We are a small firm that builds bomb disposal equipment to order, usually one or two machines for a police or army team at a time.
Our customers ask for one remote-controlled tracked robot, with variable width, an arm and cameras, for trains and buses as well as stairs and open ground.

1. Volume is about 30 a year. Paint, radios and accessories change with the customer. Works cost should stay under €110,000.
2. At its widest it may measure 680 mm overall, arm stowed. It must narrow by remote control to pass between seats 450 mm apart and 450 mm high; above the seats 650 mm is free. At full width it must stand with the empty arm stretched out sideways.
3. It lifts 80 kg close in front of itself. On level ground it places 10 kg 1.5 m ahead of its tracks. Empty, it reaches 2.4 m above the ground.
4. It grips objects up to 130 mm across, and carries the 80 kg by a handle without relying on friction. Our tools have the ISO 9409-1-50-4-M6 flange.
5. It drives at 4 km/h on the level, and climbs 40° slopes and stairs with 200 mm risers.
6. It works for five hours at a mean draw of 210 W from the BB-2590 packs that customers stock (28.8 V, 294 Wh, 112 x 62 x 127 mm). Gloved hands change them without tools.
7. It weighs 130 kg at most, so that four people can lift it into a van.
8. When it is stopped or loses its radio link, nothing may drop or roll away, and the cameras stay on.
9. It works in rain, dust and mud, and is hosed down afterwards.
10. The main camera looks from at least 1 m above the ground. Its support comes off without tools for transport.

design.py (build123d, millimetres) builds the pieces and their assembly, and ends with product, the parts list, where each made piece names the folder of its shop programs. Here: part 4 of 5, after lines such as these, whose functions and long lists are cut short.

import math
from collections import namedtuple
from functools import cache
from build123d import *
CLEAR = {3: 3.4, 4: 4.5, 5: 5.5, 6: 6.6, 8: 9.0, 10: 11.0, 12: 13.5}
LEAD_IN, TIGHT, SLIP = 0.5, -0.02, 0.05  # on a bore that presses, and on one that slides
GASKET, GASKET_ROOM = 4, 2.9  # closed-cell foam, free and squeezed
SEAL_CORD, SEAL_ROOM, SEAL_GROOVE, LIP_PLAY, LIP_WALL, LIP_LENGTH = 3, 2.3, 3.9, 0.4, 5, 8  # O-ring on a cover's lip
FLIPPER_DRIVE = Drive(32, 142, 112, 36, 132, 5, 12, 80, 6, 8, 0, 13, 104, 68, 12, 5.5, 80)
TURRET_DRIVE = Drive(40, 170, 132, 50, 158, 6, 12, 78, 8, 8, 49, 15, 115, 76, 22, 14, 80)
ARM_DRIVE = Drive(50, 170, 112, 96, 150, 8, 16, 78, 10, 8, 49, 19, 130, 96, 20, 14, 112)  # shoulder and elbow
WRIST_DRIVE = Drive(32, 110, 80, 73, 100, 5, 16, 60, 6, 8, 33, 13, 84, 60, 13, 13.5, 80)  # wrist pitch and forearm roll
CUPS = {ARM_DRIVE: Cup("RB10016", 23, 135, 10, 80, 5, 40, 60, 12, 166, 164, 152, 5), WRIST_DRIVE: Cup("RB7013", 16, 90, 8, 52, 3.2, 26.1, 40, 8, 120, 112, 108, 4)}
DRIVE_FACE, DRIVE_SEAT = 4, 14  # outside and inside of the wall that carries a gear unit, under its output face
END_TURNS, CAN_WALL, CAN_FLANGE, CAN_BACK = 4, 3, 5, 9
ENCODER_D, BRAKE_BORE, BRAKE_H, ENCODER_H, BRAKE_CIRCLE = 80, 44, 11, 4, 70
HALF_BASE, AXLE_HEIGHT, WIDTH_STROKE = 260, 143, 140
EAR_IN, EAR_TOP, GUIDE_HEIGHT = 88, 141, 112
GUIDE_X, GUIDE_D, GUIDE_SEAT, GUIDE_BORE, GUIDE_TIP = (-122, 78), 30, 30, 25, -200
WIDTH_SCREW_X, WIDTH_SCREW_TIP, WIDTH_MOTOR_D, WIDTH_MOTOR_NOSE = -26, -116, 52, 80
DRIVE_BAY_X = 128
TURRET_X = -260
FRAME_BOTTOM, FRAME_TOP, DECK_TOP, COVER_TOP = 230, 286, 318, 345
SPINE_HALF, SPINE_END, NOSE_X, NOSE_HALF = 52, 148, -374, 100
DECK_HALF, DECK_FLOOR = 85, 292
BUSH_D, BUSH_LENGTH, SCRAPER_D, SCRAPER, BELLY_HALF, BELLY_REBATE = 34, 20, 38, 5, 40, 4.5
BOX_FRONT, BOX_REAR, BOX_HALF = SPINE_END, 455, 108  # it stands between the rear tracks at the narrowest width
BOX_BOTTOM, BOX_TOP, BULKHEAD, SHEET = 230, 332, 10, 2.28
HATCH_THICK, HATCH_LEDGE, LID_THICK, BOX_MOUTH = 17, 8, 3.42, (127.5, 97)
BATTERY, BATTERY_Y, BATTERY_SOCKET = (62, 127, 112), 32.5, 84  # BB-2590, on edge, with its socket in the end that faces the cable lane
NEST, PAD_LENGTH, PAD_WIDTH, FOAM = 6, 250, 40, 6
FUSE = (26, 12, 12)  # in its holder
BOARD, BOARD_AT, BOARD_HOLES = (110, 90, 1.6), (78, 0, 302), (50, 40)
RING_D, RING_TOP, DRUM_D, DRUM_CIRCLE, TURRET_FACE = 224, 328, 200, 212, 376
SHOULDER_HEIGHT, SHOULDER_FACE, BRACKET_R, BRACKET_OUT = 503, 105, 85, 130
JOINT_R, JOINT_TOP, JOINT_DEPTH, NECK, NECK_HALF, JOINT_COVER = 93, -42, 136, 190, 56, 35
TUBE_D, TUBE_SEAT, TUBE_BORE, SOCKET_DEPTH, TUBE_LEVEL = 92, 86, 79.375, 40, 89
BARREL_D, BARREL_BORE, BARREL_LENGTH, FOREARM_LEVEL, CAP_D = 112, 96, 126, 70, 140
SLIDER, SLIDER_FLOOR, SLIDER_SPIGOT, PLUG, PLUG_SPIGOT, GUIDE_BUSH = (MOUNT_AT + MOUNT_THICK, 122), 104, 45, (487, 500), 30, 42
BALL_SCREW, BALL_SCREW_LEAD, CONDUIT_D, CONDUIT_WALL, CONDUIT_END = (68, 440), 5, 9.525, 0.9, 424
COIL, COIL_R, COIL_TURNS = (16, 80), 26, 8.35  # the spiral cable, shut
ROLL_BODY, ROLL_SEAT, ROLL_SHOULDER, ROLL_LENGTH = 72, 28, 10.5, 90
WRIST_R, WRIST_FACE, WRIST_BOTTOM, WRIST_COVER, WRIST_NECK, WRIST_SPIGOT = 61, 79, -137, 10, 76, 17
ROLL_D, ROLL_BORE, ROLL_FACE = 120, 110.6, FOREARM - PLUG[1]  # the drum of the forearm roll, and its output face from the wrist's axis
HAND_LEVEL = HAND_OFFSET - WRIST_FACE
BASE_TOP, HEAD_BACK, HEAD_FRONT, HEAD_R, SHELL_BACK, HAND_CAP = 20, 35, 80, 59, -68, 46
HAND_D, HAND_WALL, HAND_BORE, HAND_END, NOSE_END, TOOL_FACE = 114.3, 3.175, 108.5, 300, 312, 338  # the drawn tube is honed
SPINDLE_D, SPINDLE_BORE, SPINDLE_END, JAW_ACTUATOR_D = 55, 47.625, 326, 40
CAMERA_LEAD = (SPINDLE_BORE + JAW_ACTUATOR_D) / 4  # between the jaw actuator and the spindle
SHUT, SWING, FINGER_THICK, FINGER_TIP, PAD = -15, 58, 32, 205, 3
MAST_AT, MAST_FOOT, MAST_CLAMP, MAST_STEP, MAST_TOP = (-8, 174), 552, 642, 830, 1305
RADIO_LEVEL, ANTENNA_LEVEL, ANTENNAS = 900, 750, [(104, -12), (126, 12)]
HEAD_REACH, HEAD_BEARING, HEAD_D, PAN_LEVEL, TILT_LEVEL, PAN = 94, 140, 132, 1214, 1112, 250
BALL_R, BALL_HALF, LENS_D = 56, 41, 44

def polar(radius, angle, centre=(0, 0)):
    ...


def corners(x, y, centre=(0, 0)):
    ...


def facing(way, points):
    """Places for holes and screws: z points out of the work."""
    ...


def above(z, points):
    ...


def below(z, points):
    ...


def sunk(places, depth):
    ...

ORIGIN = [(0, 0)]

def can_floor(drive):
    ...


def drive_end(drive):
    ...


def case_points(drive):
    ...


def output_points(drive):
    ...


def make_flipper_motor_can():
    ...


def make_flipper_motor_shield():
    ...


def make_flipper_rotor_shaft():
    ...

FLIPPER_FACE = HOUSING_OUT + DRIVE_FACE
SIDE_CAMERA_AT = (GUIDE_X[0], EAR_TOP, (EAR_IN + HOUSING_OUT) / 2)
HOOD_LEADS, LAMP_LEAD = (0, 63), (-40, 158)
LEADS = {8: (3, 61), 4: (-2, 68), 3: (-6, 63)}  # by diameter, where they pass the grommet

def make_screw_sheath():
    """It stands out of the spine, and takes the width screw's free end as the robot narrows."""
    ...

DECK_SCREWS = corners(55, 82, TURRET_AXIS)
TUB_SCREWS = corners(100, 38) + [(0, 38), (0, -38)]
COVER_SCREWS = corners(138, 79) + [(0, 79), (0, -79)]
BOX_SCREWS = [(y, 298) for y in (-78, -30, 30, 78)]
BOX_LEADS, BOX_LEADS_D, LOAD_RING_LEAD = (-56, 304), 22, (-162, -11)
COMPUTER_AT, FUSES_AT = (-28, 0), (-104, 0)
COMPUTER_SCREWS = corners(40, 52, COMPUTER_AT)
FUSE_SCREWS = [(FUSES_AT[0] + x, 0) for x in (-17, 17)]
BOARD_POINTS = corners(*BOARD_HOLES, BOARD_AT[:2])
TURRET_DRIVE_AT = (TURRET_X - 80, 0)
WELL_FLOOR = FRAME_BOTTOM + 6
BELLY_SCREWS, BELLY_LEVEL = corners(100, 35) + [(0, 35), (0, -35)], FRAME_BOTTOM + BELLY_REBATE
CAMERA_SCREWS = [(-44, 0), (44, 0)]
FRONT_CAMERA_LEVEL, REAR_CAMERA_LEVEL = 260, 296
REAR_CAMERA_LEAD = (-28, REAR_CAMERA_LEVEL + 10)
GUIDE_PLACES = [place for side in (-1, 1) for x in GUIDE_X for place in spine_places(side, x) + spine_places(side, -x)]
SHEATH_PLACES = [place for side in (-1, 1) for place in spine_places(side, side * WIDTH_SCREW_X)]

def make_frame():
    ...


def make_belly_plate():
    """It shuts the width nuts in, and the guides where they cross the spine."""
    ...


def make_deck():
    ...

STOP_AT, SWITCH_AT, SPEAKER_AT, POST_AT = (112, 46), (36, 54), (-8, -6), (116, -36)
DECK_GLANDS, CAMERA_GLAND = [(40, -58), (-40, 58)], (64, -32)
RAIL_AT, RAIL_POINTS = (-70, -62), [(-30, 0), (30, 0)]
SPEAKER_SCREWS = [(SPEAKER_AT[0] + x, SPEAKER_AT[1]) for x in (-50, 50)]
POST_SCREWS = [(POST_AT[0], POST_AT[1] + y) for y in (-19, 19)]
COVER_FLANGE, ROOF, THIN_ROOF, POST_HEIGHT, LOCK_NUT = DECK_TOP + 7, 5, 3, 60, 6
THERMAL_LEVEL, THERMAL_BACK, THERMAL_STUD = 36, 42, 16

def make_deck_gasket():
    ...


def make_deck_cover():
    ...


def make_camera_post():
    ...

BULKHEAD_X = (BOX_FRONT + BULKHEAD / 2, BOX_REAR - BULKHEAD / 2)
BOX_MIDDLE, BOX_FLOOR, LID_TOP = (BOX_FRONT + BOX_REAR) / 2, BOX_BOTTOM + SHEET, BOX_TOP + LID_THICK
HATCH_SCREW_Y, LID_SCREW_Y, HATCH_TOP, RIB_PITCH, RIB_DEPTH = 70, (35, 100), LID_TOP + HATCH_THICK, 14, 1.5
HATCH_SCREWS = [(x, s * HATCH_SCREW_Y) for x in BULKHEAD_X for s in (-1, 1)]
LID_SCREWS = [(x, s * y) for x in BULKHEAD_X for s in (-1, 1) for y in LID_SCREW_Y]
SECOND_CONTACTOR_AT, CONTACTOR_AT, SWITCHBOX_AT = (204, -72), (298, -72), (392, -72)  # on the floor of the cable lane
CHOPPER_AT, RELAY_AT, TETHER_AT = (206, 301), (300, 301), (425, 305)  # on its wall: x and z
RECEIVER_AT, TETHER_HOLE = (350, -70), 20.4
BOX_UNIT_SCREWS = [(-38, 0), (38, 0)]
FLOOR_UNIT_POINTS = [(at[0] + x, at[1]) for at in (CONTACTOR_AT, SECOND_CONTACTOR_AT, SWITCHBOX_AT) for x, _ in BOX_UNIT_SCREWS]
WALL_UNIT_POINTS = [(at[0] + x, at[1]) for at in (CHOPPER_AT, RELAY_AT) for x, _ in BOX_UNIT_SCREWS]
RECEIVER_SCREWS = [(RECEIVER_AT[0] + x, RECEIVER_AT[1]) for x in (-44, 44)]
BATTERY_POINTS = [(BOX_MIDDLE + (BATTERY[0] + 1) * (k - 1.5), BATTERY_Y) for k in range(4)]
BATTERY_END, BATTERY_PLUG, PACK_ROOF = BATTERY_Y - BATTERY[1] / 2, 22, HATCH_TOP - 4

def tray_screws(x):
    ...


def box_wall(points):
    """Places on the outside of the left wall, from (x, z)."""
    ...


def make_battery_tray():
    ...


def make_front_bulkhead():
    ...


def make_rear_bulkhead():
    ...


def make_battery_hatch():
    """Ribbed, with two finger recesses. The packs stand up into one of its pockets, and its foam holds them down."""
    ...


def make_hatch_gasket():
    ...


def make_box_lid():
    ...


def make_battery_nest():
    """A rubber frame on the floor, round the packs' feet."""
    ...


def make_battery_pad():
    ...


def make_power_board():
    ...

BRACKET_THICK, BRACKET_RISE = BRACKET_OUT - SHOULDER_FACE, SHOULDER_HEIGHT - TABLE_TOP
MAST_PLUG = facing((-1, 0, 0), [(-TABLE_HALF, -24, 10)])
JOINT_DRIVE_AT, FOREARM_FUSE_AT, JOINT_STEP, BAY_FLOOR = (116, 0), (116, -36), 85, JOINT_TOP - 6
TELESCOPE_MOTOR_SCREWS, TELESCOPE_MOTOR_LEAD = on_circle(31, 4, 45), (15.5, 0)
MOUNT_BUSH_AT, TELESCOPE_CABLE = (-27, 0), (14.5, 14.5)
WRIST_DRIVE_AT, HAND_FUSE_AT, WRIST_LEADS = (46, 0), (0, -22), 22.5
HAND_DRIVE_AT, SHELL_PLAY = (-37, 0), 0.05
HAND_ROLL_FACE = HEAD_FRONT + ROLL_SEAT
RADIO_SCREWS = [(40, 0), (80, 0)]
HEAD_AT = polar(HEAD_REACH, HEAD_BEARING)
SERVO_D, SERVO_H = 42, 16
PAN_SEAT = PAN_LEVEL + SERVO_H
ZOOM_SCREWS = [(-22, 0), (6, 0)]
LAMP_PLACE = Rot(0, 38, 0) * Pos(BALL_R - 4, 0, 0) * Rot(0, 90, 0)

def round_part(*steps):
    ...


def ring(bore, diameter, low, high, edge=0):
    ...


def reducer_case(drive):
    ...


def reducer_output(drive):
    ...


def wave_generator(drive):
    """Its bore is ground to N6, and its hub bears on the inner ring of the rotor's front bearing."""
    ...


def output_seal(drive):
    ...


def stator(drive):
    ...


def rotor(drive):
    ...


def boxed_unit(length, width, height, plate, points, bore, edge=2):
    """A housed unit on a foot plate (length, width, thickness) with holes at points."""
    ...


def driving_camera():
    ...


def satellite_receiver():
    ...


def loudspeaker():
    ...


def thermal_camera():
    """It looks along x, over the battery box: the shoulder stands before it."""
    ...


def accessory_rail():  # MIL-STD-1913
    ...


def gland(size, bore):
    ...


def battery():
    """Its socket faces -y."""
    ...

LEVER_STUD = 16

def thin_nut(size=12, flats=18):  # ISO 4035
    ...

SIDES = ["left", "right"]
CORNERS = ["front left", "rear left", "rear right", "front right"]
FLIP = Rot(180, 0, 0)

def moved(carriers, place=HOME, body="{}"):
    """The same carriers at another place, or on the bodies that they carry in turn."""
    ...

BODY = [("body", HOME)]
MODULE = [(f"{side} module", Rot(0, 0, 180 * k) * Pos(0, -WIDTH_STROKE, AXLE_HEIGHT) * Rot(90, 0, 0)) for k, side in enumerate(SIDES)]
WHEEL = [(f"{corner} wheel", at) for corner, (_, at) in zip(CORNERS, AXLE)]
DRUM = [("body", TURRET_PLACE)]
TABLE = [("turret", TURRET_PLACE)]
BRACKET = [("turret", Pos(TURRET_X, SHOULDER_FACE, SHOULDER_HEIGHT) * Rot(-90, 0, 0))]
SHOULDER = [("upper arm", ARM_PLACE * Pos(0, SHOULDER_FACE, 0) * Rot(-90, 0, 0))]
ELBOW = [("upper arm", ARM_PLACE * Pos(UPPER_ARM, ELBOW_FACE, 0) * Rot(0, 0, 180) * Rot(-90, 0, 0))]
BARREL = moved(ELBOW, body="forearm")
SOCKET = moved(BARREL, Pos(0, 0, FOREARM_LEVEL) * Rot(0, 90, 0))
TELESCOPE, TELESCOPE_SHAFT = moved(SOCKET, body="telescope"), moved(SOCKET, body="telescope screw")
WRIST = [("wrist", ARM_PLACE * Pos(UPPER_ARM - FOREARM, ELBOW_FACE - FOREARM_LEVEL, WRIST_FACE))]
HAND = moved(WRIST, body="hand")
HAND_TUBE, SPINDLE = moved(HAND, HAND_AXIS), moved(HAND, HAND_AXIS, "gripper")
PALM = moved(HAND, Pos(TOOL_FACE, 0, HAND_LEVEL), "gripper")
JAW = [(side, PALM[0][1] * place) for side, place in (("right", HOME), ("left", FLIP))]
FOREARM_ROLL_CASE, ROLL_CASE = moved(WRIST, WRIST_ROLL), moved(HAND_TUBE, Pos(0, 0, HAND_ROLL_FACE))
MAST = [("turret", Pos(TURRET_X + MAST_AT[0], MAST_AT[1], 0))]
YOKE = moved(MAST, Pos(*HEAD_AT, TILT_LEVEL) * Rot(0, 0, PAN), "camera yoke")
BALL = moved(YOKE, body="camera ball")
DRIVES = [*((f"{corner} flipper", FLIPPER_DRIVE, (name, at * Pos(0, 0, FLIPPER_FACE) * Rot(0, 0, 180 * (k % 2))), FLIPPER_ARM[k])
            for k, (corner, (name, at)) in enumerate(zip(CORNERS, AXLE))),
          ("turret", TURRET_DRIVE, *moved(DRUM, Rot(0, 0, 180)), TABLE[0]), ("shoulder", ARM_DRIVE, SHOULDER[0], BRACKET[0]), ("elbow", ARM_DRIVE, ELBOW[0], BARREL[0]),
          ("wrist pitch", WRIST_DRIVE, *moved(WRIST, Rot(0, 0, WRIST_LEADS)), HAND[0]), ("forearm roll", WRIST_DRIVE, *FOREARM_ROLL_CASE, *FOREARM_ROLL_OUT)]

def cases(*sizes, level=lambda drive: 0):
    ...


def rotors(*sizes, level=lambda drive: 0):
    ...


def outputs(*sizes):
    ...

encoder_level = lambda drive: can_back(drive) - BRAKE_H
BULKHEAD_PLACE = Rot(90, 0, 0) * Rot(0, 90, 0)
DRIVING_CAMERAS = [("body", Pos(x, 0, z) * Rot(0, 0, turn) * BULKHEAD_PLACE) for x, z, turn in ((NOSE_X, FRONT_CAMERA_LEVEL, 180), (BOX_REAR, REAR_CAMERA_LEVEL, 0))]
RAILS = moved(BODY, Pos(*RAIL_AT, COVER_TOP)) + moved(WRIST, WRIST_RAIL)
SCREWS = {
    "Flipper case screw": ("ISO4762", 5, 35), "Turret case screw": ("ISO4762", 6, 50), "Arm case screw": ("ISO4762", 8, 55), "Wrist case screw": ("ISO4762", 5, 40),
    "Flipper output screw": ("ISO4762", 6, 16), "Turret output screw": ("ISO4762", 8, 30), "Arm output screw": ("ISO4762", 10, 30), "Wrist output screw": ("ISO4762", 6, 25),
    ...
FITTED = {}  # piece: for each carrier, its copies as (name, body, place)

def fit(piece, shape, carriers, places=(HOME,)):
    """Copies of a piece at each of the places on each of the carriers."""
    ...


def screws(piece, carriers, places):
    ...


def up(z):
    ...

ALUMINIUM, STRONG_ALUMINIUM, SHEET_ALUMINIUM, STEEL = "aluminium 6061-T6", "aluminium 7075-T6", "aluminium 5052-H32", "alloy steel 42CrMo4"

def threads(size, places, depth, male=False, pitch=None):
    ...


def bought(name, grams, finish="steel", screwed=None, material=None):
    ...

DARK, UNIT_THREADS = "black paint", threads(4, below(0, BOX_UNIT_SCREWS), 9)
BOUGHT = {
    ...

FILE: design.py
    "Second contactor": bought("sealed contactor 28 V 100 A with mirror contact and 10 ohm precharge path", 240, "black plastic", UNIT_THREADS),
    "Brake chopper": bought("brake chopper 34 V with resistor, 600 W for 20 s", 260, "aluminium", UNIT_THREADS),
    "Safety relay": bought("two-channel safety relay 28 V 4 W with feedback, reset, and a watchdog over Ethernet", 130, DARK, UNIT_THREADS),
    "Fuse block": bought("fuse and terminal block 28 V 100 A, fuses 30, 30 and 25 A, with 12 V, CAN and Ethernet sockets", 140, "black plastic"),
    "Ethernet switch": bought("Ethernet switch, 8 ports, 12 V 3 W", 120, DARK, UNIT_THREADS),
    "Computer": bought("embedded computer 12 V 25 W with CAN, four Ethernet ports and inertial sensor", 380, "aluminium"),
    "Four-axis drive": bought("four-axis servo drive 28 V, 80 A a motor, with CAN and brake outputs", 170, "aluminium"),
    "Servo drive": bought("two-axis servo drive 28 V 40 A with CAN and brake outputs", 35, "aluminium"),
    "Stop button": bought("emergency stop button, two normally closed contacts, IP67", 45, "#c0281e plastic", threads(22, above(0, ORIGIN), 8, True, 1.5)),
    "Main switch": bought("rotary main switch 28 V 10 A, IP67", 40, "black plastic", threads(22, above(0, ORIGIN), 8, True, 1.5)),
    "Deck gland": bought("cable gland M16 x 1.5", 12, "black plastic", threads(16, above(0, ORIGIN), 8, True, 1.5)),
    "Camera gland": bought("cable gland M12 x 1.5", 7, "black plastic", threads(12, above(0, ORIGIN), 8, True, 1.5)),
    "Module gland": bought("cable gland M16 x 1.5", 12, "black plastic", threads(16, above(0, ORIGIN), 8, True, 1.5)),
    "Mast plug": bought("sealed M12 socket with its plug, 8 poles", 45, "black plastic", threads(12, above(0, ORIGIN), 8, True, 1)),
    "Accessory rail": bought("accessory rail MIL-STD-1913, 110 long", 45, DARK),
    "Loudspeaker": bought("horn loudspeaker with microphone, 12 V 10 W", 320, "black plastic"),
    "Thermal camera": bought("thermal camera 12 V 3 W, IP67", 300, DARK, threads(12, above(0, ORIGIN), THERMAL_STUD, True, 1.75)),
    "Driving camera": bought("driving camera 12 V 6 W with lamps and two distance sensors, IP67", 130, DARK),
    "Side camera": bought("side lamp and distance sensor 12 V 3 W, IP67", 70, DARK),
    "Hand camera": bought("gripper camera 12 V 5 W with lamps, IP67", 220, DARK),
    "Hand camera plug": bought("sealed M8 socket with its plug, 8 poles, IP67", 12, "black plastic", threads(8, above(0, ORIGIN), 8, True, 0.5)),
    "Zoom camera": bought("zoom camera block 12 V 4 W", 130, DARK, threads(3, below(-21, ZOOM_SCREWS), 7)),
    "Infrared lamp": bought("infrared LED module 12 V 2 W", 4, "dark grey plastic"),
    "Camera window": bought("glass window 44 x 3", 11, "clear", material="glass"),
    "Satellite receiver": bought("satellite receiver with antenna, 12 V 1 W, IP67", 160, "black plastic"),
    "Mesh radio": bought("mesh radio 12 V 10 W, IP67", 420, DARK, threads(4, above(0, RADIO_SCREWS), 10)),
    "Antenna": bought("rod antenna 50 ohm on a spring base, with bulkhead socket", 130, "black rubber", threads(12, above(ANTENNA_LEVEL + 10, ORIGIN), 20, True, 1)),
    "Load ring": bought("load sensing ring 224 x 174 x 10 with amplifier, 12 V", 420, DARK),
    "Motor sprocket": bought("sprocket for two chains 08B-1, 27 teeth, hard anodised 7075, bore 25 with keyway", 290, "aluminium", material=STRONG_ALUMINIUM),
    "Wheel sprocket": bought("sprocket 08B-1, 27 teeth, hard anodised 7075, bore 25 with keyway", 170, "aluminium", material=STRONG_ALUMINIUM),
    "Chain": bought("lube-free roller chain 08B-1 with sintered bushes, 68 links, closed by a rivet link, 18 kN", 595),
    "Track cord": bought("endless rubberised aramid cord band 72 x 1.2, 1414 long, 40 kN", 150, "black rubber", material="aramid"),
    "Rotor retaining ring": {**bought("retaining ring without lugs for a shaft of 35, 33 x 39.5 x 1.5", 4, material="spring steel"), "flexible": True},
    "Shaft seal": bought("radial shaft seal 30 x 42 x 7 with dust lip, NBR", 11, "black rubber", material="rubber NBR"),
    "Seal sleeve": bought("hardened and ground stainless inner ring 25 x 30 x 9", 15, material="stainless steel 420"),
    "Guide bush": bought("dry wrapped bush 30 x 34 x 20, bronze backed, lined with PTFE", 33, "bronze"),
    "Guide wiper": bought("rod wiper 30 x 38 x 5 in a metal case, NBR", 5, "black rubber", material="rubber NBR"),
    "Width bellows": bought("vented disc bellows 28 x 44 of coated fabric, 20 to 160 long, with a hook-and-loop seam and elastic cuffs", 14, "black rubber", material="fabric"),
    "Tether socket": bought("sealed Ethernet socket M20 x 1.5, IP67 when open", 22, "black plastic", threads(20, above(0, ORIGIN), 12, True, 1.5)),
    "Tether nut": bought("lock nut M20 x 1.5", 3, "black plastic", threads(20, above(6, ORIGIN), 6, pitch=1.5)),
    "Sprocket key": bought("parallel key DIN 6885 B 8 x 7 x 25", 11), "Wheel key": bought("parallel key DIN 6885 A 8 x 7 x 40", 17),
    "Slider ring": bought("split wear ring ISO 10766, 68.4 x 73.4 x 25, fabric and resin with PTFE", 17, "black plastic", material="phenolic laminate"),
    **dict.fromkeys(("Breather", "Module breather"), bought("membrane vent M12 x 1.5, IP67", 3, "black plastic", threads(12, above(0, ORIGIN), 8, True, 1.5))),
    "Forearm fuse": bought("blade fuse 32 V 15 A in its holder", 12, "black plastic"), "Hand fuse": bought("blade fuse 32 V 7.5 A in its holder", 12, "black plastic"),
    "Cable bush": bought("nylon cable bush 11.5 x 14.5 x 8", 0.6, "black plastic", material="PA6"),
    "Chain tensioner": bought("self-adjusting elastic ring tensioner for chain 08B, to snap in between the runs", 18, "black plastic", material="TPU"),
    "Slip ring coupling": bought("rubber coupling sleeve 20 x 23.5 x 10", 1.5, "black rubber", material="rubber NBR"),
    "Sprocket washer": bought("shaft end washer 8.4 x 32 x 2", 12),
    "Camera grommet": bought("slit rubber grommet 5.5 x 10 x 10", 1, "black rubber", material="rubber EPDM"),
    "Mast grommet": bought("slit rubber grommet 7 x 18 x 10", 3, "black rubber", material="rubber EPDM"),
    "Bulkhead bush": bought("nylon cable bush 22 x 25 x 10", 1.3, "black plastic", material="PA6"),
    "Lead grommet": bought("rubber sealing insert 18 x 10 for three cables", 2, "black rubber", material="rubber EPDM"),
    **{piece: bought(f"O-ring cord {SEAL_CORD} mm, EPDM, vulcanised to a ring", grams, "black rubber", material="rubber EPDM")
       for piece, grams in (("Joint seal", 6), ("Elbow seal", 2), ("Socket seal", 2), ("Wrist cover seal", 4), ("Flipper arm seal", 2))},
    "Board spacer": bought("nylon spacer 3.2 x 6 x 10", 0.2, "white plastic"),
    "Thumb screw": bought("knurled thumb screw DIN 464 M4 x 20", 8, "blackened steel", threads(4, above(0, ORIGIN), 20, True)),
    "Clamping lever": bought("clamping lever M8 x 16 with brass tip", 60, "black plastic", threads(8, above(0, ORIGIN), LEVER_STUD, True)),
    "Stop pin": {"bought": "ISO2338 5x50"}, "Case dowel": {"bought": "ISO2338 6x20"}, "Strut dowel": {"bought": "ISO2338 10x32"}, "Tool dowel": {"bought": "ISO2338 6x12"},
    "Palm pin": {"bought": "ISO2338 8x50"}, "Finger pin": {"bought": "ISO2338 8x32"}, "Tilt pin": {"bought": "ISO2338 8x26"}, "Mast key": {"bought": "ISO2338 6x12"},
    "Output dowel": {"bought": "ISO2338 8x20"}, "Tensioner washer": {"bought": "ISO7089 M8"}, "Antenna nut": {"bought": "ISO4035 M12x1"}, "Camera nut": {"bought": "ISO4035 M12"},
    "Cover insert": {"bought": "INSERT M3x6"}, "Hood insert": {"bought": "INSERT M3x6"}, "Cap insert": {"bought": "INSERT M4x6"}, "Ball insert": {"bought": "INSERT M4x6"},
    **{piece: {"bought": f"{standard} M{size}x{length} with thread lock", "finish": "blackened steel"} for piece, (standard, size, length) in SCREWS.items()}}


# ---------------------------------------------------------------- joins, joints and steps of assembly
def copies(piece, *rows):
    return [copy for k, row in enumerate(FITTED[piece]) if k in rows or not rows for copy in row]


def joined(piece, how, *others):
    """Each copy of a piece with the nearest of the others on its body."""
    def nearest(body, at):
        return min((c for other in others for c in copies(other) if c[1] == body), key=lambda c: (c[2].position - at.position).length)[0]
    return [[name, nearest(body, at), how] for name, body, at in copies(piece)]


def direction(place, way=(0, 0, 1)):
    return [round(v, 6) for v in (place * Pos(*way)).position - place.position]


def point(place, at=(0, 0, 0)):
    return [round(v, 3) for v in (place * Pos(*at)).position]


def joint(name, on, carrier, span=None, kind="hinge", at=(0, 0, 0), way=(0, 0, 1), **more):
    body, place = carrier
    return {"name": name, "type": kind, "on": on, "moves": body, "at": point(place, at), "axis": direction(place, way), **({"range": span} if span else {}), **more}


UP, DOWN, ON, BACK = (0, 0, 1), (0, 0, -1), (1, 0, 0), (-1, 0, 0)


def put(pieces, row=0, way=UP, travel=60, only=None, **more):
    """The copies on one carrier, each from a way in its own frame; a list of pieces is one bought unit."""
    first, *rest = [pieces] if isinstance(pieces, str) else pieces
    steps = {}
    for k, (name, _, place) in enumerate(FITTED[first][row]):
        if only is None or k in only:
            steps.setdefault(tuple(direction(place, way)), []).extend([name] + [FITTED[other][row][k][0] for other in rest])
    return [{"put": names, "from": list(way), "travel": travel, **more} for way, names in steps.items()]


def fasten(*pieces, row=0, only=None):
    return [step for piece in pieces for step in put(piece, row, travel=SCREWS[piece][2] + 4, only=only)]


def aside(name, carrier, way, travel, *steps):
    """A group that is built on the bench, and then put in."""
    return [{"group": name, "steps": list(steps)}, {"put": [f"@{name}"], "from": direction(carrier[1], way), "travel": travel}]


def rings(name):
    return [f"{name} bearing outer ring", f"{name} bearing inner ring"]


def drive_row(k):
    """The name of a drive's size, and its number among those of that size."""
    return ("Flipper", k) if k < 4 else ("Turret", 0) if k < 5 else ("Arm", k - 5) if k < 7 else ("Wrist", k - 7)


def motor_steps(k):
    name, row = drive_row(k)
    brake = (["Arm brake", "Arm brake hub"], row) if name == "Arm" else (["Brake", "Brake hub"], k - 2 * (name == "Wrist"))
    return [*put(f"{name} motor can", row), *put(rings("Rotor"), k, DOWN), *put(f"{name} stator", row), *put(f"{name} rotor shaft", row, travel=80),
            *put("Rotor retaining ring", k, DOWN, 20), *put(f"{name} rotor", row), *put(f"{name} motor shield", row), *put(rings("Shield"), k),
            *put(f"{name} wave generator", row), *put("Rotor retaining ring", len(DRIVES) + k, travel=10),
            *put(*brake, DOWN), *put(["Encoder", "Encoder ring"], k, DOWN), *fasten("Brake screw", row=k)]


def drive_steps(k):
    """A gear unit goes in on its motor. Of a cup set, the output with the flexspline comes from outside; then circular spline and motor from within."""
    (name, row), (title, drive, case, _) = drive_row(k), DRIVES[k]
    sleeve = [*put(f"{name} cable sleeve", row, DOWN, 150), *put("Output dowel", k - 4, travel=20)] if drive.dowel else []
    if drive not in CUPS:
        return [*aside(f"{title} drive", case, DOWN, 110, *motor_steps(k), *put([f"{name} reducer", f"{name} reducer output"], row), *sleeve),
                *fasten(f"{name} case screw", row=row), *put(f"{name} seal", row, travel=20)]
    return [*aside(f"{title} output", case, UP, 125,
                   *put(f"{name} output hub", row), *put(rings(f"{name} output"), row, DOWN, 25), *put(f"{name} gear housing", row, DOWN), *put(f"{name} seal ring", row, travel=20),
                   *fasten(f"{name} ring screw", row=row), *put(f"{name} seal", row, travel=20), *put(f"{name} cup washer", row, DOWN), *put(f"{name} reducer output", row, DOWN, 70),
                   *fasten(f"{name} cup screw", row=row), *sleeve),
            *put(f"{name} reducer", row, DOWN, 90), *aside(f"{title} motor", case, DOWN, 90, *motor_steps(k)), *fasten(f"{name} case screw", row=row)]


def flipper_steps(k):
    """The track goes on with the tip idler drawn back, and is tensioned last."""
    idlers = (2 * k, 2 * k + 1)
    return [*put("Wheel shaft", k, UP, 125), *put("Sprocket key", k, ON, 10),
            *aside(f"{CORNERS[k]} flipper frame", WHEEL[k], UP, 80,
                   *put("Flipper strut", k), *put("Track tensioner", k),
                   *[step for row in idlers for step in (
                       *put(rings("Idler"), row, DOWN, 30, [1]), *put("Idler axle", row, travel=40), *put(rings("Idler"), row, UP, 30, [0]),
                       *put("Idler", row, only=[1]), *fasten("Idler screw", row=row, only=[1]))],
                   *put("Strut dowel", k, DOWN, 30), *put("Flipper arm", k, DOWN), *fasten("Strut screw", row=k), *put(rings("Wheel"), k, DOWN, 20), *put("Flipper arm seal", k, DOWN, 10)),
            *fasten("Flipper output screw", row=k), *put("Seal sleeve", k), *put("Shaft seal", k), *put("Wheel key", k, ON, 10),
            *aside(f"{CORNERS[k]} hub", WHEEL[k], UP, 70, *put("Wheel hub", k), *put("Sprocket wheel", k, DOWN)),
            *aside(f"{CORNERS[k]} track", WHEEL[k], UP, 100, *put("Track cord", k), *put("Track", k)),
            *put("Outer wheel", k), *fasten("Wheel screw", row=k), *put("Wheel cap", k), *fasten("Wheel cap screw", row=k),
            *[step for row in idlers for step in (*put("Idler", row, only=[0]), *fasten("Idler screw", row=row, only=[0]))],
            *fasten("Jack screw", row=k), *put("Tensioner washer", k, travel=10), *fasten("Tensioner screw", row=k)]


def module_steps(k):
    ends = (2 * k, 2 * k + 1)
    return [*aside(f"{SIDES[k]} side module", MODULE[k], UP, 140,
                   *put("Side housing", k), *put("Width guide", k, DOWN, 40), *fasten("Guide screw", row=k), *put("Stop pin", k, travel=55, only=[2, 3]),
                   *put("Lead grommet", k, travel=20), *put("Module breather", k, travel=12), *put("Four-axis drive", k), *fasten("Axis drive screw", row=k),
                   *put(["Width motor", "Width screw", "Width nut"], k, DOWN, 70), *fasten("Width motor screw", row=k),
                   *put(["Traction motor", "Traction motor shaft"], k, travel=120), *fasten("Traction motor screw", row=k), *put("Motor sprocket", k, DOWN),
                   *put("Sprocket washer", k, DOWN), *fasten("Sprocket screw", row=k),
                   *[step for end in ends for step in (*drive_steps(end), *flipper_steps(end), *put("Wheel sprocket", end, UP if end % 2 else DOWN), *put(rings("Case"), end, DOWN, 20))],
                   *put("Chain", k, in_place="opened"), *put("Chain tensioner", k, in_place="opened"), *put("Case dowel", k, DOWN, 20), *put("Chain case", k, DOWN, 50),
                   *fasten("Chain case screw", row=k), *put("Module gland", k), *put("Side camera", k), *fasten("Side camera screw", row=k),
                   *put("Motor hood", k, travel=80), *put("Hood insert", k), *fasten("Hood screw", row=k), *put("Side cover", k), *fasten("Side cover screw", row=k)),
            *fasten("Width nut screw", row=k), *put("Width bellows", k, in_place="opened"), *put("Stop pin", k, travel=55, only=[0, 1])]


def small_drive_steps(row):
    return [*put("Servo drive", row), *fasten("Small drive screw", row=row)]


BOX_UNITS = ["Contactor", "Second contactor", "Brake chopper", "Ethernet switch", "Safety relay"]


def body_steps():
    return [*put("Frame"), *put("Guide bush", travel=30), *put("Guide wiper", travel=10), *put("Screw sheath", travel=20), *put("Belly plate", way=DOWN), *fasten("Belly screw"),
            *put(["Turret slip ring", "Turret slip ring rotor"]), *fasten("Slip ring screw"), *put("Slip ring coupling", travel=15), *small_drive_steps(0),
            *put("Driving camera"), *fasten("Driving camera screw"), *module_steps(0), *module_steps(1),
            *put("Deck"), *fasten("Deck screw", "Tub screw"), *put("Front bulkhead"), *fasten("Bulkhead screw"), *put("Bulkhead bush", travel=12),
            *put("Computer"), *put("Fuse block"), *fasten("Computer screw"), *put("Board spacer"), *put("Power board"), *fasten("Board screw"),
            *aside("deck cover", BODY[0], UP, 40,
                   *put("Deck cover"), *put("Deck gasket", way=DOWN), *put("Stop button"), *put("Main switch"), *put("Deck gland"), *put("Camera gland"),
                   *put("Accessory rail"), *put("Loudspeaker"), *fasten("Rail screw", "Loudspeaker screw"), *put("Camera post"), *fasten("Post screw"),
                   *aside("thermal camera", BODY[0], UP, 20, *put("Thermal camera"), *put("Camera nut", way=DOWN, travel=20))),
            *fasten("Deck cover screw"),
            *aside("battery tray", BODY[0], ON, 30,
                   *put("Battery tray"), *[step for unit in BOX_UNITS for step in put(unit)], *fasten("Wing unit screw"), *put("Battery nest", travel=110),
                   *put("Tether socket", travel=30), *put("Tether nut", travel=25),
                   *put("Rear bulkhead"), *fasten("Tray screw", only=range(4, 8)),
                   *put("Camera grommet", travel=12), *put("Driving camera", 1), *fasten("Driving camera screw", row=1)),
            *fasten("Tray screw", only=range(4)), *put("Box lid"), *fasten("Box lid screw"),
            *put("Battery", travel=110), *put("Battery plug", travel=12),
            *aside("hatch", BODY[0], UP, 50, *put("Battery hatch"), *put("Hatch gasket", way=DOWN), *put("Battery pad", way=DOWN), *put("Satellite receiver"), *fasten("Receiver screw")),
            *put("Thumb screw", travel=24)]


def forearm_steps():
    return [*aside("forearm root", BARREL[0], UP, 20, *put("Elbow barrel"), *put("Forearm socket"), *put("Socket seal", in_place="opened"), *put("Breather", travel=12)),
            *fasten("Arm output screw", row=1),
            *aside("telescope", SOCKET[0], UP, 215,
                   *put("Wrist housing"), *drive_steps(7),
                   *aside("forearm roll drive", FOREARM_ROLL_CASE[0], UP, 40, *put("Roll housing"), *drive_steps(8)), *fasten("Forearm roll screw"),
                   *put("Accessory rail", 1), *fasten("Rail screw", row=1),
                   *aside("wrist cover", WRIST[0], DOWN, 30,
                          *put("Wrist cover"), *put("Cover insert"), *small_drive_steps(3), *put("Hand fuse"), *put("Wrist cover seal", in_place="opened")),
                   *fasten("Wrist cover screw"),
                   *put("Telescope plug", way=DOWN), *fasten("Plug flange screw"), *put("Inner tube", way=DOWN), *fasten("Plug screw"),
                   *aside("wiper", SOCKET[0], DOWN, 370, *put("Wiper cap"), *put("Telescope wiper", way=DOWN)), *put("Telescope bush", way=DOWN, travel=370),
                   *aside("slider", SOCKET[0], DOWN, 330,
                          *put("Telescope slider"), *put("Slider ring", in_place="opened"), *put("Cable conduit", travel=65),
                          *put(["Telescope nut", "Telescope screw"], travel=460), *fasten("Telescope nut screw")),
                   *fasten("Slider screw"), *put("Outer tube", way=DOWN, travel=490), *fasten("Bush screw", "Telescope stop screw"),
                   *aside("telescope drive", SOCKET[0], DOWN, 120,
                          *put("Telescope mount"), *put("Cable bush", 1), *put(["Telescope motor", "Telescope motor hub"]), *fasten("Telescope motor screw")),
                   *fasten("Telescope mount screw", "Telescope hub screw")),
            *fasten("Socket screw"),
            *aside("elbow cap", BARREL[0], UP, 30, *put("Elbow cap"), *put("Elbow seal", in_place="opened")), *fasten("Elbow cap screw")]


def hand_steps():
    return [*aside("hand base", HAND[0], UP, 20, *put("Hand base"), *put("Hand bulkhead", way=(0, 1, 0)), *fasten("Hand bulkhead screw")),
            *fasten("Wrist output screw"), *small_drive_steps(4), *put(["Roll actuator", "Roll actuator output"], travel=70), *fasten("Roll case screw"),
            *put(["Hand slip ring", "Hand slip ring rotor"], way=DOWN, travel=35), *put("Gripper spindle"), *fasten("Spindle screw"), *put("Hand tube", travel=250),
            *aside("hand nose", HAND_TUBE[0], UP, 50, *put("Hand nose"), *put(rings("Nose"), way=DOWN)), *fasten("Hand tube screw"),
            *aside("jaw drive", SPINDLE[0], UP, 160, *put("Tool flange"), *put(["Jaw actuator", "Jaw actuator rod"], way=DOWN, travel=70)), *fasten("Tool flange screw"), *put("Hand camera plug", travel=20),
            *aside("palm", PALM[0], ON, 60, *put("Palm", way=ON), *put("Tool dowel", way=DOWN, travel=20)), *fasten("Palm screw"), *put("Rod extension"), *put("Crosshead", way=ON), *fasten("Crosshead screw"),
            *[step for k in (0, 1) for step in (*put("Jaw crank", k, (*polar(1, 90 - SHUT), 0)), *put("Jaw link", k, (0, 1, 0)))], *put("Palm pin"),
            *[step for k in (0, 1) for step in (*aside(f"{JAW[k][0]} finger", JAW[k], ON, 40, *put("Finger", k), *put("Finger pad", k, DOWN)), *put("Finger pin", k))],
            *put("Hand camera"), *fasten("Hand camera screw"),
            *aside("hand shell", HAND_TUBE[0], (0, 1, 0), 130, *put("Hand shell"), *put("Cap insert"), *put("Hand cap", way=DOWN), *fasten("Hand cap screw")),
            *fasten("Shell screw")]


def arm_steps():
    return [*put("Load ring"), *aside("turret drum", DRUM[0], UP, 90, *put("Turret drum"), *drive_steps(4)), *fasten("Drum screw"),
            *aside("turret table", TABLE[0], UP, 20, *put("Turret table"), *put("Shoulder bracket", way=(0, -1, 0)), *fasten("Bracket screw"), *put("Mast plug")),
            *fasten("Turret output screw"), *put("Table cover"), *fasten("Table cover screw"),
            *aside("arm", SHOULDER[0], DOWN, 20,
                   *put("Upper arm tube"),
                   *[step for k in (0, 1) for step in (*put("Joint housing", k, BACK), *fasten("Tube screw", row=k), *drive_steps(5 + k), *small_drive_steps(1 + k),
                                                       *(put("Forearm fuse") if k else []),
                                                       *aside(f"joint cover {k + 1}", (SHOULDER + ELBOW)[k], DOWN, 60, *put("Joint cover", k), *put("Joint seal", k, in_place="opened")),
                                                       *fasten("Joint cover screw", row=k))],
                   *forearm_steps(), *hand_steps()),
            *fasten("Arm output screw"), *put("Bracket cover"), *fasten("Bracket cover screw")]


def mast_steps():
    servo = ["Camera servo", "Camera servo output"]
    return [*put("Mast foot", way=(0, 1, 0)), *fasten("Mast foot screw"), *put("Mast key", travel=14), *put("Mast grommet", way=DOWN, travel=12),
            *aside("mast", MAST[0], UP, 100,
                   *put("Lower mast"), *put("Antenna bracket", travel=150), *put("Upper mast", travel=70), *fasten("Mast screw"), *put("Radio bracket", travel=380),
                   *fasten("Bracket set screw"), *put("Cable bush", travel=12), *put("Mesh radio", way=DOWN, travel=10), *fasten("Radio screw"), *put("Antenna", travel=220),
                   *put("Antenna nut", travel=48),
                   *aside("camera head", MAST[0], UP, 90,
                          *put("Head hood"), *put(servo), *fasten("Servo case screw"), *put("Camera yoke", way=DOWN), *fasten("Servo output screw"), *put("Yoke plug", way=DOWN),
                          *aside("camera ball", BALL[0], DOWN, 120,
                                 *put("Camera ball"), *put("Ball insert"), *put(servo, 1, DOWN), *fasten("Servo output screw", row=1), *put("Zoom camera", way=(0, -1, 0)),
                                 *put("Zoom camera screw", travel=44), *put("Camera window"), *put("Infrared lamp"), *put("Ball lid", way=(0, -1, 0)), *fasten("Ball lid screw")),
                          *fasten("Servo case screw", row=1), *put("Tilt pin")),
                   *fasten("Head screw")),
            *put("Clamping lever", travel=20)]


# ---------------------------------------------------------------- cables
def cable(d, *runs, finish="black rubber"):
    """Through corners, given as (carrier, corner, corner, ...), with bends of three diameters' radius."""
    spots = [(body, Vector(point(place, corner))) for (body, place), *rest in runs for corner in rest]
    legs = [b - a for (_, a), (_, b) in zip(spots, spots[1:])]
    through = [(*spots[0], legs[0])]
    for (body, corner), before, after in zip(spots[1:], legs, legs[1:]):
        reach = 3.2 * d * math.tan(math.radians(before.get_angle(after)) / 2)
        through += [(body, corner - before.normalized() * reach, before), (body, corner + after.normalized() * reach, after)][:2 if reach > 0.5 else 1]
    through.append((*spots[-1], legs[-1]))
    return {"d": d, "finish": finish, "through": [[body, [round(v, 2) for v in at], [round(v, 4) for v in way.normalized()]] for body, at, way in through]}


def coil_end(drive):
    """Where a motor's leads enter its can, and where the brake and the encoder are plugged."""
    return (drive.stator / 2 - 3, 0, can_floor(drive) + 4), (drive.brake / 2, 0, encoder_level(drive) + (drive.brake > ENCODER_D) * BRAKE_H / 2)


def box_cables():
    """All lie in the lane beside the packs: each pack lifts straight out, once its plug is pulled."""
    body, red, socket, wall = BODY[0], "red rubber", BOX_FLOOR + BATTERY_SOCKET, SHEET - BOX_HALF + 28
    (first, lane), second, switch, relay = CONTACTOR_AT, SECOND_CONTACTOR_AT[0], SWITCHBOX_AT[0], RELAY_AT[0]
    contactors, ports, plug = BOX_FLOOR + 36, BOX_FLOOR + 28, BATTERY_END - BATTERY_PLUG
    fuses, board, computer = FUSES_AT[0] + 12, BOARD_AT[2] + BOARD[2], COMPUTER_AT[0] + 40
    return [
        *[cable(5, (body, (x, plug, socket), (x, lane + 2, socket), *([(x + math.copysign(12, end - x), lane + 4, 286), (end, -58, 284.5), (end, -58, contactors)] if abs(x - end) > 40
                                                                      else [(end, lane + 2, contactors)])), finish=red)
          for (x, _), end in zip(BATTERY_POINTS, (first - 12, first - 22, first + 22, first + 12))],
        cable(10, (body, (first - 31, lane, 256), (second + 31, lane, 256)), finish=red),
        cable(10, (body, (second - 16, -61, contactors), (second - 16, -61, 301), (128, -61, 301), (90, -63, 298), (fuses, -63, 298)), finish=red),
        cable(5, (body, (second + 31, -90, 255), (second + 53, -90, 255), (second + 53, -90, CHOPPER_AT[1]), (CHOPPER_AT[0] + 33, -90, CHOPPER_AT[1])), finish=red),
        cable(5, (body, (first - 26, -51, contactors), (first - 26, -49, 293), (198, -48, 293), (176, -49, 307), (130, -49, 307), (120, -42, 320), (122, -12, 324), (122, -12, board))),
        cable(5, (body, (STOP_AT[0], STOP_AT[1] - 10, 324), (STOP_AT[0], -57, 324), (134, -57, 311), (170, -57, 311), (190, -60, 325), (relay - 12, -60, 324), (relay - 12, wall, 324))),
        cable(4, (body, (relay + 2, wall, 292), (relay + 2, -64, 292), (relay + 2, -64, contactors))),
        cable(4, (body, (relay - 18, wall, 298), (relay - 18, -64, 298), (second + 24, -64, 298), (second + 24, -64, contactors))),
        cable(4, (body, (relay + 33, -90, 290), (switch - 22, -90, 290), (switch - 22, -90, ports))),
        cable(6, (body, (computer, -46, 305), (computer + 22, -52, 298.5), (172, -52, 298.5), (200, -40, 280), (switch - 22, -40, 284), (switch - 22, -52, ports))),
        cable(4, (body, (BOX_REAR, *REAR_CAMERA_LEAD), (436, *REAR_CAMERA_LEAD), (436, -60, 296), (switch + 24, -62, ports))),
        cable(4, (body, (TETHER_AT[0], 24 - BOX_HALF, TETHER_AT[1]), (TETHER_AT[0], -68, TETHER_AT[1]), (switch + 12, -74, ports))),
        cable(3, (body, (*RECEIVER_AT, HATCH_TOP), (*RECEIVER_AT, 300), (switch - 8, lane, 280), (switch - 8, lane, ports)))]


def body_cables():
    body, grey, fuses, board, computer = BODY[0], "grey rubber", FUSES_AT[0] + 12, BOARD_AT[2] + BOARD[2], COMPUTER_AT[0] + 46
    front, well, motor = FUSES_AT[0] - 12, TURRET_X + 77, TURRET_FACE + coil_end(TURRET_DRIVE)[0][2]
    plug, thermal = TURRET_FACE + encoder_level(TURRET_DRIVE), COVER_TOP + POST_HEIGHT + LOCK_NUT + THERMAL_LEVEL
    return [
        cable(4, (body, (SWITCH_AT[0] + 10, SWITCH_AT[1], 333), (62, 38, 333), (62, 38, board))),
        cable(5, (body, (32, 10, board), (32, 10, 320), (computer, 10, 320))), cable(6, (body, (COMPUTER_AT[0] - 46, 20, 308), (fuses, 20, 308))),
        cable(4, (body, (114, -36, board), (114, -36, 318), (90, -49.5, 316), (fuses, -49.5, 316))),
        cable(4, (body, (*SPEAKER_AT, COVER_TOP), (*SPEAKER_AT, DECK_FLOOR + 32))),
        cable(6, (body, (POST_AT[0] - THERMAL_BACK, POST_AT[1], thermal), (44, POST_AT[1], thermal), (44, -34, 405), (*CAMERA_GLAND, 385), (*CAMERA_GLAND, 319),
                  (computer, CAMERA_GLAND[1], 319)), finish=grey),
        cable(4, (body, (NOSE_X, 0, FRONT_CAMERA_LEVEL + 10), (-352, 0, 270), (-310, 54, 256), (-214, 54, 256), (well, 11, 256), (well, 11, 303), (front, 11, 303))),
        cable(3, (body, (*LOAD_RING_LEAD, DECK_TOP), (*LOAD_RING_LEAD, 304), (front, -11, 304))),
        cable(8, (body, (front, 0, 305), (well, 0, 305), (well, 0, 250), (TURRET_X + 28, 0, 250))),
        cable(6, (body, (TURRET_X - 28, 0, 247), (TURRET_DRIVE_AT[0] + 16, 0, 247))),
        cable(5, (body, (TURRET_DRIVE_AT[0], -7, WELL_FLOOR + 16), (TURRET_DRIVE_AT[0], 0, motor), (TURRET_X - coil_end(TURRET_DRIVE)[0][0], 0, motor))),
        cable(4, (body, (TURRET_DRIVE_AT[0] + 10, 8, WELL_FLOOR + 16), (TURRET_DRIVE_AT[0] + 10, 8, plug), (TURRET_X - ENCODER_D / 2, 0, plug))),
        *[cable(10, (body, (fuses, y, 312), (x, y, 307), (x, y, 396), (x, y + math.copysign(46, y), 436)),
                (MODULE[k], (48, 293, 45), (51, 240, 101), (51, 20, 101), (DRIVE_BAY_X - 42, 20, 101)), finish=grey)
          for k, (x, y) in enumerate(DECK_GLANDS)]]


def module_cables(module):
    driver, (motor, plug) = FLIPPER_FACE - DRIVE_SEAT - 19, coil_end(FLIPPER_DRIVE)
    ends = [(5, HALF_BASE - motor[0], FLIPPER_FACE + motor[2]), (4, HALF_BASE - plug[0], FLIPPER_FACE + plug[2])]
    return [
        cable(8, (module, (104, 18, driver), (104, 18, 60), (*LEADS[8], 60), (*LEADS[8], 128), (4, 48.8, 160))),
        cable(4, (module, (120, 26, driver), (120, 26, 72), (60, 60, 72), (*LEADS[4], 72), (*LEADS[4], 131), (WIDTH_SCREW_X + 6, GUIDE_HEIGHT - 25.3, 133))),
        cable(3, (module, (134, 26, driver), (134, 26, 66), (64, 64, 66), (*LEADS[3], 82), (*LEADS[3], 130), (-50, 72, 145), (-48, 132, 143), (*LAMP_LEAD, 130), (*LAMP_LEAD, 103),
                  (SIDE_CAMERA_AT[0] + 21, LAMP_LEAD[1], 103))),
        *[cable(d, (module, (160 - 2 * d, 0, driver) if d > 4 else (140, 0, driver), (160 - 2 * d if d > 4 else 140, 0, z), (end, 0, z))) for d, end, z in ends],
        *[cable(d, (module, (x, -20, driver), (x, -20, lane), (48, -58, lane), (-48, -58, lane), (-150, 0, z), (-end, 0, z)))
          for (d, end, z), x, lane in zip(ends, (100, 112), (70, 56))]]


def telescope_cable(*start):
    """A spiral cable round the telescope's motor opens with the stroke; its ends are held in the mount's bush and in the conduit."""
    socket, tube, steps, first = SOCKET[0], TELESCOPE[0], 33, 230
    fixed = cable(7, *start, (socket, (FOREARM_LEVEL - 13.5, -2, 3), (FOREARM_LEVEL - 27, 0, -42.4), (-COIL_R, 0, -42.4), (-COIL_R, 0, SLIDER[0])))
    moving = cable(7, (tube, (*TELESCOPE_CABLE, SLIDER_FLOOR), (*TELESCOPE_CABLE, CONDUIT_END + 10), (0, 0, PLUG[0] - PLUG_SPIGOT), (0, 0, PLUG[1])),
                   (WRIST[0], (51, -4, -WRIST_FACE - 5), (51, -4, WRIST_BOTTOM + 16)))
    turns = [(socket if k < steps / 2 else tube, first + 360 * COIL_TURNS * k / steps, COIL[0] + (COIL[1] - COIL[0]) * k / steps) for k in range(steps + 1)]
    spiral = [[body, point(at, (*polar(COIL_R, angle), z)), direction(at, (*polar(1, angle + 90), 0.05))] for (body, at), angle, z in turns]
    return {**fixed, "through": fixed["through"] + spiral + moving["through"]}

def arm_cables():
    (motor, plug), driver, back = coil_end(ARM_DRIVE), BAY_FLOOR - 16, drive_end(ARM_DRIVE) - 13
    x, slip, elbow, wrist, hand, roll = JOINT_DRIVE_AT[0], drive_end(TURRET_DRIVE) + 12, ELBOW[0], WRIST[0], HAND[0], FOREARM_ROLL_CASE[0]
    to_sleeve = lambda y, off=6: [(x - 11, y, driver), (x - 11, y, back), (-off, y, back)]
    to_tube = [(x + 11, 0, driver), (x + 11, 0, -TUBE_LEVEL - 5), (NECK + 40, 0, -TUBE_LEVEL - 5)]
    small, top, hand_drive = coil_end(WRIST_DRIVE), WRIST_BOTTOM + 16, BASE_TOP + 16
    return [
        cable(8, (TABLE[0], (0, -6, slip), (0, -6, 12), (0, BRACKET_OUT - 6, 12)), (BRACKET[0], (0, -6, BRACKET_THICK - 6), (0, -6, -10)), (SHOULDER[0], *to_sleeve(0)[::-1])),
        cable(8, (SHOULDER[0], *to_tube), (elbow, *to_tube[::-1])),
        *[lead for joint in (SHOULDER[0], elbow) for lead in (
            cable(5, (joint, (x - 2, -10, driver), (x - 2, -10, motor[2]), (84, 0, motor[2]), motor)),
            cable(4, (joint, (x + 2, 10, driver), (x + 2, 10, plug[2]), (76, 8, plug[2]), plug)))],
        cable(4, (elbow, (x + 8, -10, driver), (x + 8, -10, driver - 14), (x + 8, FOREARM_FUSE_AT[1], driver - 14), (x + 8, FOREARM_FUSE_AT[1], BAY_FLOOR - FUSE[2]))),
        telescope_cable((elbow, *to_sleeve(-3, 0)), (BARREL[0], (3, -3, -20))),
        cable(5, (elbow, *to_sleeve(5, 0)), (BARREL[0], (0, 5, -20)),
              (SOCKET[0], (FOREARM_LEVEL - 16, 5, 0), (FOREARM_LEVEL - 25, 6, -30), (32, 7, -37), (*TELESCOPE_MOTOR_LEAD, -37), (*TELESCOPE_MOTOR_LEAD, SLIDER[0]))),
        cable(3, (wrist, (44, 11, top), (*polar(52, WRIST_LEADS), top + 14), (*polar(52, WRIST_LEADS), small[0][2]), (*polar(small[0][0], WRIST_LEADS), small[0][2]))),
        cable(3, (wrist, (54, 10, top), (54, 10, top + 11), (*polar(small[1][0], 10.5), top + 11))),
        cable(3, (wrist, (WRIST_DRIVE_AT[0] + 16, 0, top - 4)), (roll, (47.8, 0, small[0][2] - 16), (47.8, 0, small[0][2] - 0.5), (small[0][0], 0, small[0][2] + 2.7))),
        cable(3, (wrist, (58, -11, top), (58, -11, top + 12), (ROLL_FACE + drive_end(WRIST_DRIVE), -11, top + 12))),
        cable(4, (wrist, (WRIST_DRIVE_AT[0] - 16, -9, top - 8), (HAND_FUSE_AT[0] + FUSE[0] / 2, HAND_FUSE_AT[1], WRIST_BOTTOM + 1))),
        cable(6, (wrist, (WRIST_DRIVE_AT[0] - 16, 0, top - 8), (0, 0, top - 8)), (hand, (0, 0, 0), (0, 0, 58), (HAND_DRIVE_AT[0] - 2, 0, 58), (HAND_DRIVE_AT[0] - 2, 0, hand_drive))),
        cable(4, (hand, (HAND_DRIVE_AT[0], 10, hand_drive), (HAND_DRIVE_AT[0], 16, 68), (HAND_ROLL_FACE - ROLL_LENGTH, 22, 68))),
        cable(6, (hand, (HAND_DRIVE_AT[0] - 10, 0, hand_drive), (HAND_DRIVE_AT[0] - 10, 0, HAND_LEVEL), (HAND_ROLL_FACE - ROLL_LENGTH - 24, 0, HAND_LEVEL))),
        cable(5, (SPINDLE[0], (0, 0, HAND_ROLL_FACE - ROLL_LENGTH + 32), (0, 0, SPINDLE_END - 150))),
        cable(3, (SPINDLE[0], (0, 5, HAND_ROLL_FACE - ROLL_LENGTH + 32), (0, 5, HAND_ROLL_FACE + 10), (0, CAMERA_LEAD, SPINDLE_END - 165), (0, CAMERA_LEAD, SPINDLE_END + 3))),
        cable(3, (SPINDLE[0], (0, 62, SPINDLE_END + 6), (0, 67, SPINDLE_END + 6), (0, 79, TOOL_FACE + 1)))]


def mast_cables():
    mast, table, yoke, plug = MAST[0], TABLE[0], YOKE[0], MAST_PLUG[0].position
    lead, hood, cheek = RADIO_LEVEL + 32, MAST_TOP - 22, BALL_HALF + 9
    return [
        cable(5, (table, (-2, 5, drive_end(TURRET_DRIVE) + 12), (-2, 2.5, 13), (-46, 0, 11), (-82, plug.Y + 1, plug.Z), (plug.X + 8, plug.Y, plug.Z))),
        # The mast's loop is dressed close to the turret, so that it passes inside the loudspeaker and the side modules' loops
        cable(7, (table, (plug.X - 44, plug.Y, plug.Z), (-180, plug.Y, plug.Z), (-176, 50, 16), (-156, 104, 58), (-156, 150, 98), (-90, MAST_AT[1] - 2, 114)),
              (mast, (0, 0, MAST_FOOT - 44), (0, 0, lead), (60, 0, lead), (60, 0, RADIO_LEVEL))),
        cable(3, (mast, (63, 4, RADIO_LEVEL), (63, 4, lead + 3), (6, 2, lead + 3), (6, 2, hood), (*HEAD_AT, hood), (*polar(5.4, 0, HEAD_AT), PAN_SEAT))),
        cable(3, (yoke, (0, 5.4, PAN_LEVEL - TILT_LEVEL), (0, 5.4, 80), (0, cheek + 5.5, 72), (0, cheek + 5.5, 14), (0, cheek, 5.4))),
        cable(3, (BALL[0], (5.4, cheek - SERVO_H, 0), (5.4, 20, 0))),
        cable(2, (BALL[0], point(LAMP_PLACE, (0, 0, -24)), point(LAMP_PLACE))),
        *[cable(4, (mast, (x, y, ANTENNA_LEVEL - 44), (x, y, ANTENNA_LEVEL - 66), (x - 56, 1.4 * y, ANTENNA_LEVEL - 66), (x - 56, 1.4 * y, RADIO_LEVEL - 104))) for x, y in ANTENNAS]]


if __name__ == "__main__":
    assembly = Compound(children=[
        # Central body
        *fit("Frame", make_frame(), BODY),  # Frame
        *fit("Guide bush", ring(GUIDE_D + 0.06, BUSH_D + 0.04, -BUSH_LENGTH, 0, LEAD_IN), BODY, sunk(GUIDE_PLACES, SCRAPER)),  # Guide bush
        *fit("Guide wiper", round_part((GUIDE_D - 0.5, 0), (GUIDE_D + 3, -SCRAPER), (SCRAPER_D + 0.1, -SCRAPER), (SCRAPER_D + 0.1, 0)), BODY, GUIDE_PLACES),  # Guide wiper
        *fit("Screw sheath", make_screw_sheath(), BODY, SHEATH_PLACES),  # Screw sheath
        *fit("Belly plate", make_belly_plate(), BODY, up(BELLY_LEVEL - SHEET)),  # Belly plate
        *screws("Belly screw", BODY, below(BELLY_LEVEL - SHEET, BELLY_SCREWS)),  # Belly screw
        *fit("Deck", make_deck(), BODY),  # Deck
        *screws("Deck screw", BODY, above(DECK_TOP - 13, DECK_SCREWS)),  # Deck screw
        *screws("Tub screw", BODY, above(DECK_FLOOR, TUB_SCREWS)),  # Tub screw
        *fit("Computer", boxed_unit(92, 92, 32, (92, 114, 3), corners(40, 52), CLEAR[3]), BODY, [Pos(*COMPUTER_AT, DECK_FLOOR)]),  # Computer
        *screws("Computer screw", BODY, above(DECK_FLOOR + 3, COMPUTER_SCREWS + FUSE_SCREWS)),  # Computer screw
        *fit("Fuse block", boxed_unit(24, 136, 28, (42, 30, 3), [(-17, 0), (17, 0)], CLEAR[3]), BODY, [Pos(*FUSES_AT, DECK_FLOOR)]),  # Fuse block
        *fit("Board spacer", ring(3.2, 6, DECK_FLOOR, BOARD_AT[2]), BODY, above(0, BOARD_POINTS)),  # Board spacer
        *fit("Power board", make_power_board(), BODY, [Pos(*BOARD_AT)]),  # Power board
        *screws("Board screw", BODY, above(BOARD_AT[2] + BOARD[2], BOARD_POINTS)),  # Board screw
        *fit("Deck cover", make_deck_cover(), BODY),  # Deck cover
        *fit("Deck gasket", make_deck_gasket(), BODY, up(DECK_TOP + GASKET_ROOM - GASKET)),  # Deck gasket
        *screws("Deck cover screw", BODY, above(COVER_FLANGE, COVER_SCREWS)),  # Deck cover screw
        *fit("Stop button", round_part((0, -28), (20, -28), (20, -8), (22, -8), (22, 0), (30, 0), (30, 8), (22, 10), (22, 16), (38, 16), (38, 26, 4), (0, 26)), BODY, above(COVER_TOP, [STOP_AT])),  # Stop button
        *fit("Main switch", round_part((0, -18), (20, -18), (20, -8), (22, -8), (22, 0), (29, 0), (29, 6, 1), (18, 6), (18, 18, 2), (0, 18)), BODY, above(COVER_TOP, [SWITCH_AT])),  # Main switch
        *fit("Deck gland", gland(16, 10), BODY, above(COVER_TOP, DECK_GLANDS)),  # Deck gland
        *fit("Accessory rail", accessory_rail(), RAILS),  # Accessory rail
        *screws("Rail screw", RAILS, above(3, RAIL_POINTS)),  # Rail screw
        *fit("Loudspeaker", loudspeaker(), BODY, [Pos(*SPEAKER_AT, COVER_TOP)]),  # Loudspeaker
        *screws("Loudspeaker screw", BODY, above(COVER_TOP + 4, SPEAKER_SCREWS)),  # Loudspeaker screw
        *fit("Camera post", make_camera_post(), BODY, [Pos(*POST_AT, COVER_TOP)]),  # Camera post
        *screws("Post screw", BODY, above(COVER_TOP + 6, POST_SCREWS)),  # Post screw
        *fit("Camera nut", thin_nut(), BODY, [Pos(*POST_AT, COVER_TOP + POST_HEIGHT)]),  # Camera nut
        *fit("Thermal camera", thermal_camera(), BODY, [Pos(*POST_AT, COVER_TOP + POST_HEIGHT + LOCK_NUT)]),  # Thermal camera
        *fit("Camera gland", gland(12, 6.4), BODY, above(COVER_TOP, [CAMERA_GLAND])),  # Camera gland
        *fit("Driving camera", driving_camera(), DRIVING_CAMERAS),  # Driving camera
        *screws("Driving camera screw", DRIVING_CAMERAS, above(6, CAMERA_SCREWS)),  # Driving camera screw
        # Battery box
        *fit("Front bulkhead", make_front_bulkhead(), BODY, [Pos(BOX_FRONT, 0, 0) * BULKHEAD_PLACE]),  # Front bulkhead
        *screws("Bulkhead screw", moved(BODY, Pos(BOX_FRONT, 0, 0) * BULKHEAD_PLACE), above(BULKHEAD - 6, BOX_SCREWS)),  # Bulkhead screw
        *fit("Bulkhead bush", ring(BOX_LEADS_D, BOX_LEADS_D + 3.04, 0, BULKHEAD, 0.3), BODY, [Pos(BOX_FRONT, 0, 0) * BULKHEAD_PLACE * Pos(*BOX_LEADS)]),  # Bulkhead bush
        *fit("Battery tray", make_battery_tray(), BODY),  # Battery tray
        *fit("Rear bulkhead", make_rear_bulkhead(), BODY, [Pos(BOX_REAR - BULKHEAD, 0, 0) * BULKHEAD_PLACE]),  # Rear bulkhead
        *fit("Camera grommet", ring(5.5, 10.4, 0, BULKHEAD, 0.5), BODY, [Pos(BOX_REAR - BULKHEAD, 0, 0) * BULKHEAD_PLACE * Pos(*REAR_CAMERA_LEAD)]),  # Camera grommet
        *screws("Tray screw", BODY, [p for x in BULKHEAD_X for p in tray_screws(x)]),  # Tray screw
        *fit("Contactor", boxed_unit(62, 50, 36, (88, 50, 9), BOX_UNIT_SCREWS, 4), BODY, [Pos(*CONTACTOR_AT, BOX_FLOOR)]),  # Contactor
        *fit("Second contactor", boxed_unit(62, 50, 36, (88, 50, 9), BOX_UNIT_SCREWS, 4), BODY, [Pos(*SECOND_CONTACTOR_AT, BOX_FLOOR)]),  # Second contactor
        *fit("Ethernet switch", boxed_unit(66, 56, 28, (88, 56, 9), BOX_UNIT_SCREWS, 4), BODY, [Pos(*SWITCHBOX_AT, BOX_FLOOR)]),  # Ethernet switch
        *fit("Brake chopper", boxed_unit(66, 56, 28, (88, 56, 9), BOX_UNIT_SCREWS, 4), BODY, [sunk(box_wall([CHOPPER_AT]), SHEET)[0] * FLIP]),  # Brake chopper
        *fit("Safety relay", boxed_unit(66, 56, 28, (88, 56, 9), BOX_UNIT_SCREWS, 4), BODY, [sunk(box_wall([RELAY_AT]), SHEET)[0] * FLIP]),  # Safety relay
        *screws("Wing unit screw", BODY, below(BOX_BOTTOM, FLOOR_UNIT_POINTS) + box_wall(WALL_UNIT_POINTS)),  # Wing unit screw
        *fit("Tether socket", round_part((0, -24), (17, -24, 1), (17, -12), (20, -12), (20, 0), (30, 0), (30, 2, 0.5), (15, 2), (15, -10), (0, -10)), BODY, box_wall([TETHER_AT])),  # Tether socket
        *fit("Tether nut", thin_nut(20, 24), BODY, [sunk(box_wall([TETHER_AT]), SHEET)[0] * FLIP]),  # Tether nut
        *fit("Box lid", make_box_lid(), BODY, up(BOX_TOP)),  # Box lid
        *screws("Box lid screw", BODY, above(LID_TOP, LID_SCREWS)),  # Box lid screw
        *fit("Satellite receiver", satellite_receiver(), BODY, [Pos(*RECEIVER_AT, HATCH_TOP)]),  # Satellite receiver
        *screws("Receiver screw", BODY, above(HATCH_TOP + 4, RECEIVER_SCREWS)),  # Receiver screw
        *fit("Battery", battery(), BODY, [Pos(*at, BOX_FLOOR) for at in BATTERY_POINTS]),  # Battery
        *fit("Battery plug", round_part((0, -5), (20.04, -5, 0.5), (20.04, 0), (24, 0), (24, 14, 1), (12, BATTERY_PLUG), (0, BATTERY_PLUG)), BODY, facing((0, -1, 0), [(x, BATTERY_END, BOX_FLOOR + BATTERY_SOCKET) for x, _ in BATTERY_POINTS])),  # Battery plug
        *fit("Battery hatch", make_battery_hatch(), BODY),  # Battery hatch
        *fit("Hatch gasket", make_hatch_gasket(), BODY, up(LID_TOP + GASKET_ROOM - GASKET)),  # Hatch gasket
        *fit("Battery nest", make_battery_nest(), BODY, up(BOX_FLOOR)),  # Battery nest
        *fit("Battery pad", make_battery_pad(), BODY, [Pos(BOX_MIDDLE, BATTERY_Y, PACK_ROOF - FOAM)]),  # Battery pad
        *fit("Thumb screw", round_part((0, -20), (4, -20, 0.5), (4, 0), (8, 0), (8, 6), (16, 6), (16, 9.5, 0.5), (0, 9.5)), BODY, above(LID_TOP + HATCH_LEDGE, HATCH_SCREWS)),  # Thumb screw
        # Joint drives
        *fit("Flipper reducer", reducer_case(FLIPPER_DRIVE), cases(FLIPPER_DRIVE)),  # Flipper reducer
        *fit("Flipper reducer output", reducer_output(FLIPPER_DRIVE), outputs(FLIPPER_DRIVE)),  # Flipper reducer output
        *fit("Flipper wave generator", wave_generator(FLIPPER_DRIVE), rotors(FLIPPER_DRIVE)),  # Flipper wave generator
        *fit("Flipper seal", output_seal(FLIPPER_DRIVE), cases(FLIPPER_DRIVE)),  # Flipper seal
        *fit("Flipper motor can", make_flipper_motor_can(), cases(FLIPPER_DRIVE)),  # Flipper motor can
        *fit("Flipper motor shield", make_flipper_motor_shield(), cases(FLIPPER_DRIVE)),  # Flipper motor shield
        *fit("Flipper stator", stator(FLIPPER_DRIVE), cases(FLIPPER_DRIVE)),  # Flipper stator
        *fit("Flipper rotor", rotor(FLIPPER_DRIVE), rotors(FLIPPER_DRIVE)),  # Flipper rotor
        *fit("Flipper rotor shaft", make_flipper_rotor_shaft(), rotors(FLIPPER_DRIVE)),  # Flipper rotor shaft
        *screws("Flipper case screw", cases(FLIPPER_DRIVE), below(-FLIPPER_DRIVE.length - CAN_FLANGE, case_points(FLIPPER_DRIVE))),  # Flipper case screw
        *screws("Flipper output screw", outputs(FLIPPER_DRIVE), above(FLIPPER_DRIVE.grip, output_points(FLIPPER_DRIVE))),  # Flipper output screw
